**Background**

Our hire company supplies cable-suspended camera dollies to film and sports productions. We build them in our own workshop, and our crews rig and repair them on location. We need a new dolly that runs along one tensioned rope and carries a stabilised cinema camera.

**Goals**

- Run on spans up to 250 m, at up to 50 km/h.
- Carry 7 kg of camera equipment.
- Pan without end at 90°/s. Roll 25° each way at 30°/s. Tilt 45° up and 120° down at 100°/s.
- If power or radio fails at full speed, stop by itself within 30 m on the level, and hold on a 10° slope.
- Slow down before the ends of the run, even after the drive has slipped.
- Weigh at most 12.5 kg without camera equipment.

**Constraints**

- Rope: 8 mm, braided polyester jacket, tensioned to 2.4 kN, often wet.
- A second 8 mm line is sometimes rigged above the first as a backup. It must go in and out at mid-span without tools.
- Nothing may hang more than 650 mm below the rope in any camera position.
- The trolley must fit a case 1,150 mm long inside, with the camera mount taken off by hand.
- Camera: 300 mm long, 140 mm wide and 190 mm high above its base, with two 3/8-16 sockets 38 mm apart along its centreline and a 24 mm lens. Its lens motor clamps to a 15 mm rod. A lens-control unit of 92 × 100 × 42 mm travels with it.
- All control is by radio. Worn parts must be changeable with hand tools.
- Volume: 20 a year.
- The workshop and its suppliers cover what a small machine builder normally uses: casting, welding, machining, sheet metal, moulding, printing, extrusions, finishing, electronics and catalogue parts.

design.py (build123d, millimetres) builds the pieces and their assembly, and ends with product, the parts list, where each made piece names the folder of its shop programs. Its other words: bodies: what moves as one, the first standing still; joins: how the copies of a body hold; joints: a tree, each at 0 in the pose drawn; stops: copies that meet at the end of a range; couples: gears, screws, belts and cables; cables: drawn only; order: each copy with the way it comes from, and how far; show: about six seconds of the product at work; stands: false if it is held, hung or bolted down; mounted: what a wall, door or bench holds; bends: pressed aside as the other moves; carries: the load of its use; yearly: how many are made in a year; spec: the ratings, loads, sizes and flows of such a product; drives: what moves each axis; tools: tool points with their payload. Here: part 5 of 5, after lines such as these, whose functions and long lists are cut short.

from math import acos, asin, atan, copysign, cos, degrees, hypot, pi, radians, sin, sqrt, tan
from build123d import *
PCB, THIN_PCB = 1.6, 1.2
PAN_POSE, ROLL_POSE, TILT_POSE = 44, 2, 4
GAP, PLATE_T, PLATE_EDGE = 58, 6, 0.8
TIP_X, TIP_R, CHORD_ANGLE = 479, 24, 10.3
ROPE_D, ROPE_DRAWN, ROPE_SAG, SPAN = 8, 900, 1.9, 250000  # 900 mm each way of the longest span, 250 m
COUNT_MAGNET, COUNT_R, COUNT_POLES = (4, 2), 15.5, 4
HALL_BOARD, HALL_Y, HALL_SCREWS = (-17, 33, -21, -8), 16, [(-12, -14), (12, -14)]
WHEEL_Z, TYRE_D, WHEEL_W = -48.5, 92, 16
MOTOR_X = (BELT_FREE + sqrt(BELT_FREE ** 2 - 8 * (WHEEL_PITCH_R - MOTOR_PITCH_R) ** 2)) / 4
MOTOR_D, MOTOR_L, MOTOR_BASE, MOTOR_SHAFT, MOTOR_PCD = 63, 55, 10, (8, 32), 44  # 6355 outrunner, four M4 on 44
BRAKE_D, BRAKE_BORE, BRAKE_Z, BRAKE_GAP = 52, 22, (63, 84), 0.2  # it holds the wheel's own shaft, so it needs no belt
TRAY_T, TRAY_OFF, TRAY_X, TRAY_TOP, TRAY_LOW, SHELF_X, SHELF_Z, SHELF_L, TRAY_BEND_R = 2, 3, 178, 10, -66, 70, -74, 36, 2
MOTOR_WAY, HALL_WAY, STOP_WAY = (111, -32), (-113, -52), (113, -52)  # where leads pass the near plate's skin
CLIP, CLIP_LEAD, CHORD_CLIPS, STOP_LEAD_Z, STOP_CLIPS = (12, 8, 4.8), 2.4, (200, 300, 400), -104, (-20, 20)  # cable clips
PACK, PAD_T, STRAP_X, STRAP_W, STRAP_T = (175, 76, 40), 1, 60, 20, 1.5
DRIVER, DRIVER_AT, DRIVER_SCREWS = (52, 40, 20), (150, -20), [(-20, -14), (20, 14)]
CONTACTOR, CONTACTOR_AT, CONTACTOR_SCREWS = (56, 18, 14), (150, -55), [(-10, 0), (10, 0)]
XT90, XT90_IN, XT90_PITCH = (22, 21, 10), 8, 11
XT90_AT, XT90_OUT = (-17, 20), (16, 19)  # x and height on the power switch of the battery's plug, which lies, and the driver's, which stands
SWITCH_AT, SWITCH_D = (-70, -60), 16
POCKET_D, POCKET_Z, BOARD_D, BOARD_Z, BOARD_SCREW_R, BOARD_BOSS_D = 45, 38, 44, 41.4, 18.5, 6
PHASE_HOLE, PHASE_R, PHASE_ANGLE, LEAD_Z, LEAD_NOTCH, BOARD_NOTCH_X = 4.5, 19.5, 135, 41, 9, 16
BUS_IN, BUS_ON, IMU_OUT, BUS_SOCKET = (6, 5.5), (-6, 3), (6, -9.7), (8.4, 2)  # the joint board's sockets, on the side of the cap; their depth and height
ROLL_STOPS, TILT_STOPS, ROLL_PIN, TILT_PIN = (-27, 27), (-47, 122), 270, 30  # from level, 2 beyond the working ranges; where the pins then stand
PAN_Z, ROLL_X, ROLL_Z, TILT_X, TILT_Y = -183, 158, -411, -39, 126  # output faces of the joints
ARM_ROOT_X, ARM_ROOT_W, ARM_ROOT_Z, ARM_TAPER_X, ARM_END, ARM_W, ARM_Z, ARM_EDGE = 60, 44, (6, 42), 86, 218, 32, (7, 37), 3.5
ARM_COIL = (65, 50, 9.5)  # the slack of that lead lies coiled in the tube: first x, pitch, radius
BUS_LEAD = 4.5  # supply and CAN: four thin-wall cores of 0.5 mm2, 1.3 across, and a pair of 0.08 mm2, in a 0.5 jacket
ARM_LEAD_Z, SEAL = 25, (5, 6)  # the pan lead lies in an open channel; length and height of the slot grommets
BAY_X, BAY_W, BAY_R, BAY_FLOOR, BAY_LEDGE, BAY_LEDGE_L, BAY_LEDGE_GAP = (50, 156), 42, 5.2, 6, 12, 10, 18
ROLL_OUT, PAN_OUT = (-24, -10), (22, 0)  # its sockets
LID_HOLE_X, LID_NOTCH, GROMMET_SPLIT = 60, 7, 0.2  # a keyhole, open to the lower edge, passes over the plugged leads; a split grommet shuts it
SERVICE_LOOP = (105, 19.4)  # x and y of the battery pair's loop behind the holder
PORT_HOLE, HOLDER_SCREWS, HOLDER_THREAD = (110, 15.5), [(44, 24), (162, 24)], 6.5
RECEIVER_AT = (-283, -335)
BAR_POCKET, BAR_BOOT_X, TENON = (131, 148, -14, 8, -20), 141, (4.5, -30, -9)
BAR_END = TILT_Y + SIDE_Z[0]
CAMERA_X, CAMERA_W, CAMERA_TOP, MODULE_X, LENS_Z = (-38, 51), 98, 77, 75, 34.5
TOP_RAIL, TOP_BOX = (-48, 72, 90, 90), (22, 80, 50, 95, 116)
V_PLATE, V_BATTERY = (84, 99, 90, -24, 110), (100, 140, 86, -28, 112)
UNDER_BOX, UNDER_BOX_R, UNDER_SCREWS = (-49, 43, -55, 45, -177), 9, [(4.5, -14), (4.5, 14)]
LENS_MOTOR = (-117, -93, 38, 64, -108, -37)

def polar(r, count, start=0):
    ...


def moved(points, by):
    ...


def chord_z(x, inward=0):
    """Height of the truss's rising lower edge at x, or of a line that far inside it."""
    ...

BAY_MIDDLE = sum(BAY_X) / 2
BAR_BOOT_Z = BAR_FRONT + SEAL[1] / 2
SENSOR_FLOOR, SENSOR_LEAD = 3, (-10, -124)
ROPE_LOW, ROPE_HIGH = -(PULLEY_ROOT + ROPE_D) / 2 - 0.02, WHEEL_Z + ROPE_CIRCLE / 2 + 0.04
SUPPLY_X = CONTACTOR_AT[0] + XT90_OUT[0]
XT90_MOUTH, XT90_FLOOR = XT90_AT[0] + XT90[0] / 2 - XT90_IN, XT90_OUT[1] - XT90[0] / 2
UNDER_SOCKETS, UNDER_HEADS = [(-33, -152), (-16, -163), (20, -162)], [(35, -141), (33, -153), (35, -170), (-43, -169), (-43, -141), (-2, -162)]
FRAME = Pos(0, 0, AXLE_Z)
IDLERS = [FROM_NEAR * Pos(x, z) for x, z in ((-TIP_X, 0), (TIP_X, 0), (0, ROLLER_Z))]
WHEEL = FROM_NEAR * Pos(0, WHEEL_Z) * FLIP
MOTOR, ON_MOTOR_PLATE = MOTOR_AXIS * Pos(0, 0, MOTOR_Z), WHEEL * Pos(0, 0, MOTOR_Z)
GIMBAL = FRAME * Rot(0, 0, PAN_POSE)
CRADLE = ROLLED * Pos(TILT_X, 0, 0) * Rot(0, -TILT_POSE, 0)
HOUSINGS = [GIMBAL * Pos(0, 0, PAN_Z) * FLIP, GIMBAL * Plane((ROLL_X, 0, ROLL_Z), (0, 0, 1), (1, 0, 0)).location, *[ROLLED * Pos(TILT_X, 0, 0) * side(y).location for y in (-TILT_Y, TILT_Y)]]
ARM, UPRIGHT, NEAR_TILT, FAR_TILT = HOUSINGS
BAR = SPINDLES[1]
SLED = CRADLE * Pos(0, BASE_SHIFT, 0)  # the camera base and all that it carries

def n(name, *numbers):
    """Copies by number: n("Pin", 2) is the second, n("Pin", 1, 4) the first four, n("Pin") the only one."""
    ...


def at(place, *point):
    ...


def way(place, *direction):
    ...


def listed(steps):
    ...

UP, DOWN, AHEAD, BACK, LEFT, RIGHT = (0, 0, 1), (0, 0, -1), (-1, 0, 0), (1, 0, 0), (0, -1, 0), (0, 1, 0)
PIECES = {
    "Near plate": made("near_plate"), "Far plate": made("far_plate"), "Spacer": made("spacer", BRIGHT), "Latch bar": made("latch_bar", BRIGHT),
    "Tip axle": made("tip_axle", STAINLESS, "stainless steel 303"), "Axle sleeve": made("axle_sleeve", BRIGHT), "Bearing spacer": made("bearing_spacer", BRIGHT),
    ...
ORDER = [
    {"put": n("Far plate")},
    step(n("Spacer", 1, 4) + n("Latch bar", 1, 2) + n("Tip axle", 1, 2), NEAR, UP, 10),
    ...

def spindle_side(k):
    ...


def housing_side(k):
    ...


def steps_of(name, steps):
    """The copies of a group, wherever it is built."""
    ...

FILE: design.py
BODIES = {
    "left pulley": n("Counting pulley") + n("Idler bearing outer", 1, 2) + n("Counting magnet", 1, COUNT_POLES),
    "right pulley": n("Rope pulley", 1) + n("Idler bearing outer", 3, 4),
    "top roller": n("Rope pulley", 2) + n("Idler bearing outer", 5, 6),
    "drive wheel": n("Drive shaft") + n("Drive bearing inner", 1, 2) + n("Shaft sleeve") + n("Shaft ring") + n("Key") + n("Wheel pulley") + n("Drive hub") + n("Drive tyre")
    + n("Shaft washer") + n("Shaft nut") + n("Brake shim") + n("Brake key") + n("Brake armature") + n("Armature washer") + n("Armature screw"),
    "motor bell": n("Drive motor bell") + n("Motor key") + n("Motor pulley") + n("Pulley set screw", 1, 2),
    "pan link": n("Pan arm") + n("Upright") + housing_side(1) + housing_side(2) + steps_of("holder", ORDER) + n("Gimbal board") + n("Gimbal board screw", 1, 4)
    + n("Upright lid") + n("Lid screw", 1, 4) + n("Cable boot", 1) + n("Grommet", 1) + n("Arm stop screw", 1, 2) + n("Set lever") + n("Arm screw") + n("Lock lever", 1) + n("Sleeve screw")
    + n("Lever nut", 4) + n("Arm plug") + n("Slot grommet", 1, 2) + n("Lid grommet") + n("Holder screw", 1, 4) + n("Gimbal battery") + n("Gimbal receiver"),
    "roll fork": spindle_side(2) + n("Crossbar") + n("Stop pin", 2) + n("Crossbar screw", 1, 4) + n("Cable boot", 2) + n("Side arm", 1, 2) + n("Side arm screw", 1, 4)
    + n("Cable tie", 1, 2) + n("Tilt housing", 1, 2) + n("Tongue screw", 1, 4) + housing_side(3) + housing_side(4),
    "tilt cradle": spindle_side(3) + spindle_side(4) + n("Flange screw", 5, 12) + steps_of("cradle", ORDER) + steps_of("camera", ORDER)
    + n("Thumb screw", 2) + n("Rod holder") + n("Rod holder screw", 1, 2) + n("Lens rod") + n("Rod set screw") + n("Lens motor") + n("Lens motor screw"),
}
MOVING = {c for copies in BODIES.values() for c in copies} | {"Track rope-1"}

JOINS = [
    *[[f"Idler bearing outer-{2 * k + j}", pulley, "press"] for k, pulley in enumerate(["Counting pulley-1", "Rope pulley-1", "Rope pulley-2"]) for j in (1, 2)],
    *[[magnet, "Counting pulley-1", "glue"] for magnet in n("Counting magnet", 1, COUNT_POLES)],
    *[[f"Drive bearing {ring}-{k}", seat, "press"] for ring, seat in (("outer", "Bearing carrier-1"), ("inner", "Drive shaft-1")) for k in (1, 2)],
    ["Drive tyre-1", "Drive hub-1", "overmould"], ["R-clip-1", "Roller pin-1", "clamp"], *[[f"Roller bush-{k}", f"Roller cheek-{k}", "press"] for k in (1, 2)],
    *[[pin, seat, "press"] for pin, seat in zip(n("Stop pin", 1, 3), ("Gimbal adapter-1", "Crossbar-1", "Post head-1"))],
    *[[plug, "Power switch-1", "press"] for plug in ("Battery plug-1", "Driver plug-1")],
    *[[pin, "Near plate-1", "press"] for pin in n("Cover pin", 1, 2)], *[[post, "Tray-1", "press"] for post in n("Standoff", 1, 4)],
    ["Trolley receiver-1", "Tray-1", "glue"], ["Gimbal receiver-1", "Upright-1", "glue"], ["Battery pad-1", "Tray-1", "glue"],  # on adhesive tape
    *[[clip, plate, "glue"] for clip, plate in zip(n("Cable clip", 1, 5), n("Far plate") * len(CHORD_CLIPS) + n("Near plate") * len(STOP_CLIPS))],
    *[[insert, "Belt guard-1", "press"] for insert in n("Guard insert", 1, 2)],  # melted in
    *[[tie, "Side arm-1", "tie"] for tie in n("Cable tie", 1, 2)],
    *[[strap, piece, "tie"] for strap in n("Battery strap", 1, 2) for piece in ("Drive battery-1", "Tray-1")],
    *[j for k, housing in enumerate(["Pan arm-1", "Upright-1", "Tilt housing-1", "Tilt housing-2"], 1) for j in (
        [f"Front bearing outer-{k}", f"Bearing shield-{k}", "press"], [f"Rotor sleeve-{k}", f"Spindle-{k}", "glue"],
        *[[f"Stator-{k}", housing, "glue"], [f"Rotor-{k}", f"Rotor sleeve-{k}", "glue"], [f"Encoder magnet-{k}", f"Spindle-{k}", "glue"]] * (k < 4))],
    *[[f"Cover knob-{k}", f"Knob screw-{k}", "glue"] for k in (1, 2)], ["Arm plug-1", "Pan arm-1", "press"], *[[seal, "Upright-1", "press"] for seal in n("Slot grommet", 1, 2)],
    ["Upright-1", "Pan arm-1", "clamp"], ["Battery contacts-1", "Battery holder-1", "glue"], ["Gimbal battery-1", "Battery holder-1", "snap"],
    ["Cable boot-1", "Upright-1", "press"], ["Cable boot-2", "Crossbar-1", "press"], ["Grommet-1", "Upright-1", "press"], ["Grommet-2", "Sensor box-1", "press"],
    *[[f"Corner clamp-{k}", f"Cradle post-{k}", "clamp"] for k in (1, 2)], *[[tube, corner, "glue"] for tube in n("Cross tube", 1, 2) for corner in n("Corner clamp", 1, 2)],
    ["Camera base-1", "Cross tube-1", "clamp"], ["Camera base-1", "Camera plate-1", "clamp"], ["Lens motor-1", "Lens rod-1", "clamp"],
]


def run(body, place, r, *corners):
    """Points and directions of a lead that is laid through these corners and bent to radius r, or as wide as its legs allow."""
    corners = [Vector(c) for c in corners]
    legs = [b - a for a, b in zip(corners, corners[1:])]
    room = [leg.length / (1 if k in (0, len(legs) - 1) else 2) for k, leg in enumerate(legs)]
    points = [(corners[0], legs[0])]
    for k, (a, b) in enumerate(zip(legs, legs[1:])):
        back = min(r * tan(radians(a.get_angle(b) / 2)), room[k], room[k + 1])
        points += [(corners[k + 1] - a.normalized() * back, a), (corners[k + 1] + b.normalized() * back, b)]
    points.append((corners[-1], legs[-1]))
    return [[body, at(place, *p), way(place, *d.normalized())] for k, (p, d) in enumerate(points) if not k or (p - points[k - 1][0]).length > 1]


def lead(d, colour, body, place, *corners, r=None):
    return {"d": d, "finish": colour + " rubber", "through": run(body, place, r or 3.3 * d, *corners)}


def crossing(d, *runs):
    """A black lead that goes from body to body, with a free loop between its runs."""
    return {"d": d, "finish": "black rubber", "through": [point for body, place, r, *corners in runs for point in run(body, place, r, *corners)]}


def motor_lead(d, colour, angle, near, far):
    """From the driver, through the near plate's grommet at this angle in its bore, to the motor's base; near and far are the y of its two ends."""
    (x, z), = moved(polar(3.5, 1, angle), MOTOR_WAY)
    end = z + 0.3 * (z - MOTOR_WAY[1])
    return lead(d, colour, "trolley", FRAME, (DRIVER_X, near, end), (x, near, z), (x, far, z), (MOTOR_X + sqrt((MOTOR_D / 2) ** 2 - (end - WHEEL_Z) ** 2), far, end))


def cores(k, socket, y=0):
    """Where its jacket ends in a joint board's notch, a lead's cores rise and lie flat to their plug."""
    (x, across), z = socket, BOARD_Z + THIN_PCB + BUS_SOCKET[1] / 2 + 0.2
    return lead(1.3, "black", JOINT_BODIES[k], HOUSINGS[k], (copysign(JACKET_X + 1, x), y, LEAD_Z + 0.5), (copysign(BOARD_NOTCH_X + 0.5, x), y, z), (x + copysign(BUS_SOCKET[0] / 2, x), -across, z))


def pan_lead():
    """From the pan board, in two turns of slack that close in on the axis of the arm's tube, and by the slot into the upright."""
    (first, pitch, r), axis, slot_x = ARM_COIL, sum(ARM_Z) / 2, ROLL_X + ARM_LEAD_Z

    def coil(turns):
        out = r * cos(pi / 2 * max(0, turns - 0.6) / 1.4) ** 2
        return Vector(first + pitch * turns, out * cos(2 * pi * turns), axis - out * sin(2 * pi * turns))

    turns = [["pan link", at(ARM, *coil(k / 8)), way(ARM, *(coil(k / 8 + 0.01) - coil(k / 8 - 0.01)).normalized())] for k in range(16)]
    start = run("pan link", ARM, 3.3 * BUS_LEAD, (JACKET_X, 0, LEAD_Z), (44, 0, LEAD_Z), (first - r, r - 1, axis + r))
    end = run("pan link", ARM, 3 * BUS_LEAD, coil(2), (slot_x, 0, axis), (slot_x, 0, 50))
    upright = run("pan link", UPRIGHT, 3 * BUS_LEAD, (160, 0, ARM_LEAD_Z), (150, 0, ARM_LEAD_Z), (138, 0, MAIN_TOP + 3), (BAY_MIDDLE + PAN_OUT[0] + 4, PAN_OUT[1], MAIN_TOP + 3))
    return {"d": BUS_LEAD, "finish": "black rubber", "through": start[:-1] + turns + end + upright}


def battery_core(colour, start, inside, end):
    """From the holder's contacts round the service loop, this far inside its outer lane, and through the lid to the XT30."""
    (x, y), z, back = SERVICE_LOOP, 34.5, 1.2 + inside
    return lead(2.2, colour, "pan link", UPRIGHT, (44, start, 41.8), (44, start, z), (60 + inside / 2, y - inside, z), (x - inside, y - inside, z), (x - inside, back, z),
                (LID_HOLE_X, back, z), (LID_HOLE_X, back, MAIN_TOP + 3), (79, end, MAIN_TOP + 3), r=9.2 - inside)


LOOSE, JACKET_X, JOINT_BODIES = 60, BOARD_NOTCH_X + 2, ("pan link", "pan link", "roll fork")
DRIVER_X, SWITCH_X, CHORD_Y = DRIVER_AT[0] - DRIVER[0] / 2, CONTACTOR_AT[0] - CONTACTOR[0] / 2, GAP / 2 - CLIP_LEAD
TRAY_Y, MAIN_TOP = -(GAP / 2 + PLATE_T + TRAY_OFF + TRAY_T), BAY_LEDGE + PCB
PACK_Y, PLUG_X, PLUG_Y = TRAY_Y - PAD_T - PACK[2], CONTACTOR_AT[0] + XT90_AT[0] - XT90[0] / 2, TRAY_Y - XT90_AT[1]
OUT_Y = TRAY_Y - XT90_FLOOR - XT90[0]
ARCH_Y = OUT_Y - (DRIVER_AT[1] - CONTACTOR_AT[1]) / 2  # the driver's leads bend over in half a circle

# Trolley supply, 22.2 V, 65 A (90 A peak): Drive battery - 6 mm2 pair - Battery plug - Power switch with its 80 A fuse - Driver plug - 6 mm2 pair - Motor driver.
#   Drive motor: three 4 mm2 phases and a Hall lead from the Motor driver, which also slows it. That charges the pack with 45 A at most, for two seconds:
#   it is filled to 4.1 V a cell only, and its protection is not in this path.
#   Brake: 12 V 1 A by two cores from a transistor on the Controller board, behind a 1.5 A fuse. It is open only while that current flows, so it closes by itself
#   on its own blown fuse, a dead driver or a reset; after a blown main fuse, a coasting motor can hold it open for a while. The board also lets it close at rest, and when motor and counting pulley disagree, as with a broken belt.
#   Stop button: two cores to the Power switch, which cuts the drive and so closes the brake. Aloft, a radio stop, or 0.15 s without a valid radio message, slows the motor and closes the brake.
#   Controller board: 12 V, limited to 2 A, and serial from the Motor driver. It makes 5 V 0.3 A for the Trolley receiver and the Hall board, and its own 3.3 V.
# Gimbal supply, 14.8 V, 3 A, 18 A peak: Gimbal battery with its fuse and button, which is the gimbal's stop - Battery contacts - 1.5 mm2 pair - XT30 on the Gimbal board.
#   Joint boards (pan, roll, tilt): 14.8 V and CAN from the Gimbal board, 1 A each; 8 A in a motor's phases draws 6 A. The tilt lead goes on from the roll board.
#   These leads have two 0.5 mm2 cores and two 6.5 A contacts for each pole, 13 A, behind a 7 A fuse for pan and a 10 A fuse for roll and tilt,
#   which bears the second of 12 A that both draw at their peak.
#   Each board drives its Stator by three wires, and reads its Encoder magnet. No lead crosses the pan joint, so it turns without end.
#   IMU board: 14.8 V 0.1 A and CAN, from a socket of its own on the tilt board, behind a 0.2 A resettable fuse.
#   Gimbal receiver: 5 V 0.1 A and serial from the Gimbal board.
# All boards are varnished against damp. The camera package runs on its own battery.
CABLES = [
    *[lead(5.5, colour, "trolley", FRAME, (-28, PACK_Y, z - 10), (-12, PACK_Y - 5.5, z - 8), (40, PACK_Y - 5.5, z + 4), (90, PACK_Y - 5.5, z), (106, PLUG_Y, z), (PLUG_X, PLUG_Y, z))
      for colour, z in (("red", CONTACTOR_AT[1] + XT90_PITCH / 2), ("black", CONTACTOR_AT[1] - XT90_PITCH / 2))],
    *[lead(5.5, colour, "trolley", FRAME, (x, OUT_Y, CONTACTOR_AT[1]), (x, ARCH_Y, CONTACTOR_AT[1]), (x, ARCH_Y, DRIVER_AT[1]), (x, TRAY_Y - DRIVER[2], DRIVER_AT[1]))
      for colour, x in (("red", SUPPLY_X - XT90_PITCH / 2), ("black", SUPPLY_X + XT90_PITCH / 2))],
    motor_lead(3, "black", 0, TRAY_Y - 8, 49.5), *[motor_lead(4, colour, 90 * k, TRAY_Y - 12, 46) for k, colour in enumerate(("blue", "yellow", "red"), 1)],
    lead(3, "black", "trolley", FRAME, (-112, TRAY_Y - 10, -4), (-100, TRAY_Y - 10, -4), (-88, TRAY_Y - 12, 8), (138, TRAY_Y - 12, 9), (138, TRAY_Y - 12, DRIVER_AT[1] + DRIVER[1] / 2)),
    lead(2.5, "black", "trolley", FRAME, (-23, BRAKE_Z[0], WHEEL_Z), (-23, 45, WHEEL_Z), (-52, 45, WHEEL_Z), (-72, 45, -35), (-72, 18, -35),
         *[(HALL_WAY[0] + 2.6, y, HALL_WAY[1]) for y in (-4, TRAY_Y - 9)], (-97, TRAY_Y - 9, -38), (-97, TRAY_Y - 9, -18), (-107, TRAY_Y - 9, -18)),
    lead(2.5, "black", "trolley", FRAME, (-129, TRAY_Y - 10.5, -50), (-120, TRAY_Y - 10.5, -50), (-120, TRAY_Y - 10.5, -33)),
    lead(2.5, "black", "trolley", FRAME, (28 - TIP_X, HALL_Y - 4.5, -14.5), (45 - TIP_X, HALL_Y - 4.5, -16), (60 - TIP_X, CHORD_Y, chord_z(TIP_X - 60, 5)),
         (-170, CHORD_Y, chord_z(170, 5)), (-135, CHORD_Y, HALL_WAY[1]), *[(HALL_WAY[0], y, HALL_WAY[1]) for y in (CHORD_Y, TRAY_Y - 10.5)], (HALL_WAY[0], TRAY_Y - 10.5, -33)),
    lead(2.5, "black", "trolley", FRAME, (SWITCH_AT[0], 9, SWITCH_AT[1]), (SWITCH_AT[0], -CHORD_Y, SWITCH_AT[1]), (-50, -CHORD_Y, STOP_LEAD_Z), (50, -CHORD_Y, STOP_LEAD_Z), (95, -14, -62),
         *[(STOP_WAY[0], y, STOP_WAY[1]) for y in (-14, TRAY_Y - 8)], (SWITCH_X, TRAY_Y - 8, STOP_WAY[1])),
    *[lead(1, "red", body, housing * Rot(0, 0, PHASE_ANGLE), (21.8, y, 29.6), (PHASE_R, y, 29.6), (PHASE_R, y, BOARD_Z)) for body, housing in zip(JOINT_BODIES, HOUSINGS) for y in (-1.2, 0, 1.2)],
    battery_core("red", 4.6, 0, 6), battery_core("black", 1.2, 2.4, 11), pan_lead(),
    lead(BUS_LEAD, "black", "pan link", UPRIGHT, (JACKET_X, 0, LEAD_Z), (31, 0, LEAD_Z), (40, -2.3, 36), (58.5, -2.3, 36), (66, -2.3, MAIN_TOP + 3), (BAY_MIDDLE + ROLL_OUT[0] - 4, ROLL_OUT[1], MAIN_TOP + 3)),
    crossing(BUS_LEAD, ("pan link", UPRIGHT, 40, (-JACKET_X, 0, LEAD_Z), (-62, 0, LEAD_Z), (-82, 36, 30), (-82, 70, 13)),
             ("roll fork", BAR, 14, *[(-BAR_BOOT_X, y, BAR_BOOT_Z) for y in (-34, -1.6)], (-BAR_BOOT_X, -1.6, -57), (-BAR_END - 2.5, -1.6, -72), (-BAR_END - 2.5, -1.6, -85)),
             ("roll fork", NEAR_TILT, 14, (60, -1.6, 28.5), (41.5, -1.6, 28.5), (30.5, -1.6, LEAD_Z), (JACKET_X, -1.6, LEAD_Z))),
    crossing(3, ("roll fork", NEAR_TILT, 10, (JACKET_X, 2.3, LEAD_Z), (30.5, 2.3, LEAD_Z), (41.5, 2.3, 28.5), (72, 2.3, 28.5), (74, 2.3, 12), (74, -30, 4)),
             ("tilt cradle", SLED, 12, (43, -70, -68), (74, 0, -101), (44, 40, -102), (44, *SENSOR_LEAD), (16, *SENSOR_LEAD))),  # slack for full tilt at the balance slides' ends
    cores(0, BUS_IN), cores(1, BUS_IN), cores(1, BUS_ON), cores(2, BUS_IN, -1.6), cores(2, IMU_OUT, 2.3),
    lead(2.5, "#c85a6a", "pan link", GIMBAL, (147, 0, RECEIVER_AT[1]), (147, 0, -349), (150, -29, -349), (165, -29, -334), (ROLL_X + PORT_HOLE[1], -38, -306),
         *[(ROLL_X + PORT_HOLE[1], y, ROLL_Z + PORT_HOLE[0]) for y in (-28, -14.5)]),
    *[lead(1.2, "grey", "pan link", GIMBAL, (150, y, RECEIVER_AT[0]), (150, y, -256), *ends, r=LOOSE) for y, ends in (
        (-6, [(158, -34, -243), (213, -37, -247), (223, -34.5, -263)]), (0, [(156, -31, -255), (192, -36, -251)]))],  # the receiver's aerials
    lead(2, "black", "pan link", GIMBAL, (207, 4, -391), (226, 4, -393), (243, 4, -406), r=LOOSE),  # tie at the holder's eye
    lead(5, "#55575b", "tilt cradle", SLED, (TOP_BOX[0] - 36, -14, TOP_BOX[4] - 8), (-62, -18, 113), (-76, -42, 100), (-54, -58, 82), (-20, -59, 60), (30, -68, 14), (52, -68, -32),
         (78, -52, -38), (72, -30, -38), (CAMERA_X[1], -30, -38), r=LOOSE),
    lead(3, "black", "tilt cradle", SLED, (TOP_BOX[0], 5, 111), (-3, 5, 125), (-26, 5, 118), (-14, 5, 104), (TOP_BOX[0], 5, 102), r=LOOSE),
    lead(4, "black", "tilt cradle", SLED, (-105, 51, LENS_MOTOR[4] - 6), (-104, 51, -130), (-80, 44, -158), (UNDER_BOX[0], 30, -165), r=LOOSE),
    lead(4, "black", "tilt cradle", SLED, (92, 20, V_PLATE[3]), (88, 20, -94), (78, 22, -162), (UNDER_BOX[1], 26, -162), r=LOOSE),
    lead(4, "black", "tilt cradle", SLED, (UNDER_SOCKETS[0][0], UNDER_BOX[2] - 6, UNDER_SOCKETS[0][1] + 43), (-33, -61, -84), (-18, -56, -62), (-12, -44, -61), r=LOOSE),
    lead(4, "black", "tilt cradle", SLED, (CAMERA_X[1], -12, -46), (112, -12, -35), (131, -6, -46), (110, 4, -57), (CAMERA_X[1], 6, -36), r=LOOSE),
    lead(3.5, "black", "tilt cradle", SLED, (CAMERA_X[1], -38, -48), (91, -38, -42), (133, -34, -66), (156, -26, -92), (138, -16, -101), (126, -18, -82), r=LOOSE),
    lead(8, "#c8242b", "tilt cradle", SLED, (126, -18, -82), (112, -20, -66)),  # its in-line plug
    lead(3.5, "black", "tilt cradle", SLED, (112, -20, -66), (96, -22, -48), (CAMERA_X[1], -22, -52), r=LOOSE),
]
ROLL_RANGE, TILT_RANGE = [ROLL_POSE + end for end in ROLL_STOPS], [TILT_POSE - end for end in TILT_STOPS[::-1]]
PAYLOAD_CENTRE = (0, 0, 14)  # a full payload is set this far over the tilt axis, to balance the cradle

product = {
    "name": "Cable camera trolley with three-axis gimbal",
    "yearly": 20,
    "pieces": PIECES,
    "bodies": {"rope": n("Track rope"), "trolley": [c for c in listed(ORDER) if c not in MOVING], **BODIES},
    "joins": JOINS,
    "joints": [
        {"name": "travel", "type": "slide", "on": "rope", "moves": "trolley", "at": at(FRAME, 0, 0, ROPE_LOW), "axis": [1, 0, 0], "range": [-SPAN / 2, SPAN / 2]},
        *[{"name": body, "type": "hinge", "on": "trolley", "moves": body, "at": at(place), "axis": [0, 1, 0]}
          for body, place in zip(("left pulley", "right pulley", "top roller", "drive wheel", "motor bell"), (*IDLERS, WHEEL, MOTOR))],
        {"name": "pan", "type": "hinge", "on": "trolley", "moves": "pan link", "at": at(ARM), "axis": [0, 0, 1]},
        {"name": "roll", "type": "hinge", "on": "pan link", "moves": "roll fork", "at": at(UPRIGHT), "axis": way(GIMBAL, *BACK), "range": ROLL_RANGE},
        {"name": "tilt", "type": "hinge", "on": "roll fork", "moves": "tilt cradle", "at": at(CRADLE), "axis": way(CRADLE, *RIGHT), "range": TILT_RANGE},
    ],
    "stops": [{"joint": joint, "at": end, "between": [pin, shield]}
              for joint, ends, pin, shield in (("roll", ROLL_RANGE, "Stop pin-2", "Bearing shield-2"), ("tilt", TILT_RANGE, "Stop pin-3", "Bearing shield-3")) for end in ends],
    "couples": [
        *[{"follows": body, "drive": "travel", "friction": True, "between": [wheel, "Track rope-1"]}
          for body, wheel in (("drive wheel", "Drive tyre-1"), ("left pulley", "Counting pulley-1"), ("right pulley", "Rope pulley-1"))],
        {"follows": "motor bell", "drive": "drive wheel", "between": ["Motor pulley-1", "Wheel pulley-1"], "belt": "Belt-1"},
    ],
    "bends": [["Track rope-1", wheel] for wheel in ("Drive tyre-1", "Counting pulley-1", "Rope pulley-1")],
    # Travel: 0.029 N m/A x 65 A x 2 / 0.044 m = 85 N; 330 KV x 22.2 V / 2 turns the 88 mm rope circle at over 50 km/h.
    # Grip: a rope at 2.4 kN presses on the tyre with 156 N, or 276 N with the drive jacked up; the 30 degree V holds 150 to 265 N at a friction of 0.25, 90 to 160 N at 0.15, wet.
    # Brake: 3.2 N m / 0.044 m = 73 N, within that grip. It holds the 28 N of a 10 degree line, and alone stops 1.6 kJ from 50 km/h in 22 m on the level.
    "drives": [
        {"joint": "travel", "by": ["Drive motor stator-1", "Drive motor bell-1"], "rated": 85, "peak": 118, "speed": 13900, "brake": True},
        *[{"joint": joint, "by": [f"Stator-{k}", f"Rotor-{k}"], "rated": 0.75, "peak": 2.1, "speed": speed} for k, (joint, speed) in enumerate((("pan", 90), ("roll", 30), ("tilt", 100)), 1)],
    ],
    "tools": [{"on": "Camera plate-1", "at": at(SLED, *PAYLOAD_CENTRE), "payload_kg": 7}],
    "carries": [{"on": ["Camera plate-1"], "newtons": 70}],
    "cables": CABLES,
    "order": ORDER,
    "show": [
        {"move": {"travel": -300, "pan": -44, "tilt": -10}, "seconds": 1.5},
        {"move": {"travel": 0, "pan": 45, "tilt": -70, "roll": 12}, "seconds": 2},
        {"move": {"travel": 300, "pan": 136, "tilt": 20, "roll": -12}, "seconds": 2},
        {"move": {"travel": 0, "pan": 0, "tilt": 0, "roll": 0}, "seconds": 2},
    ],
    "stands": False,
    "mounted": n("Track rope"),
    "spec": {"grams": 11300, "volts": 22.2, "watts": 1500},
}
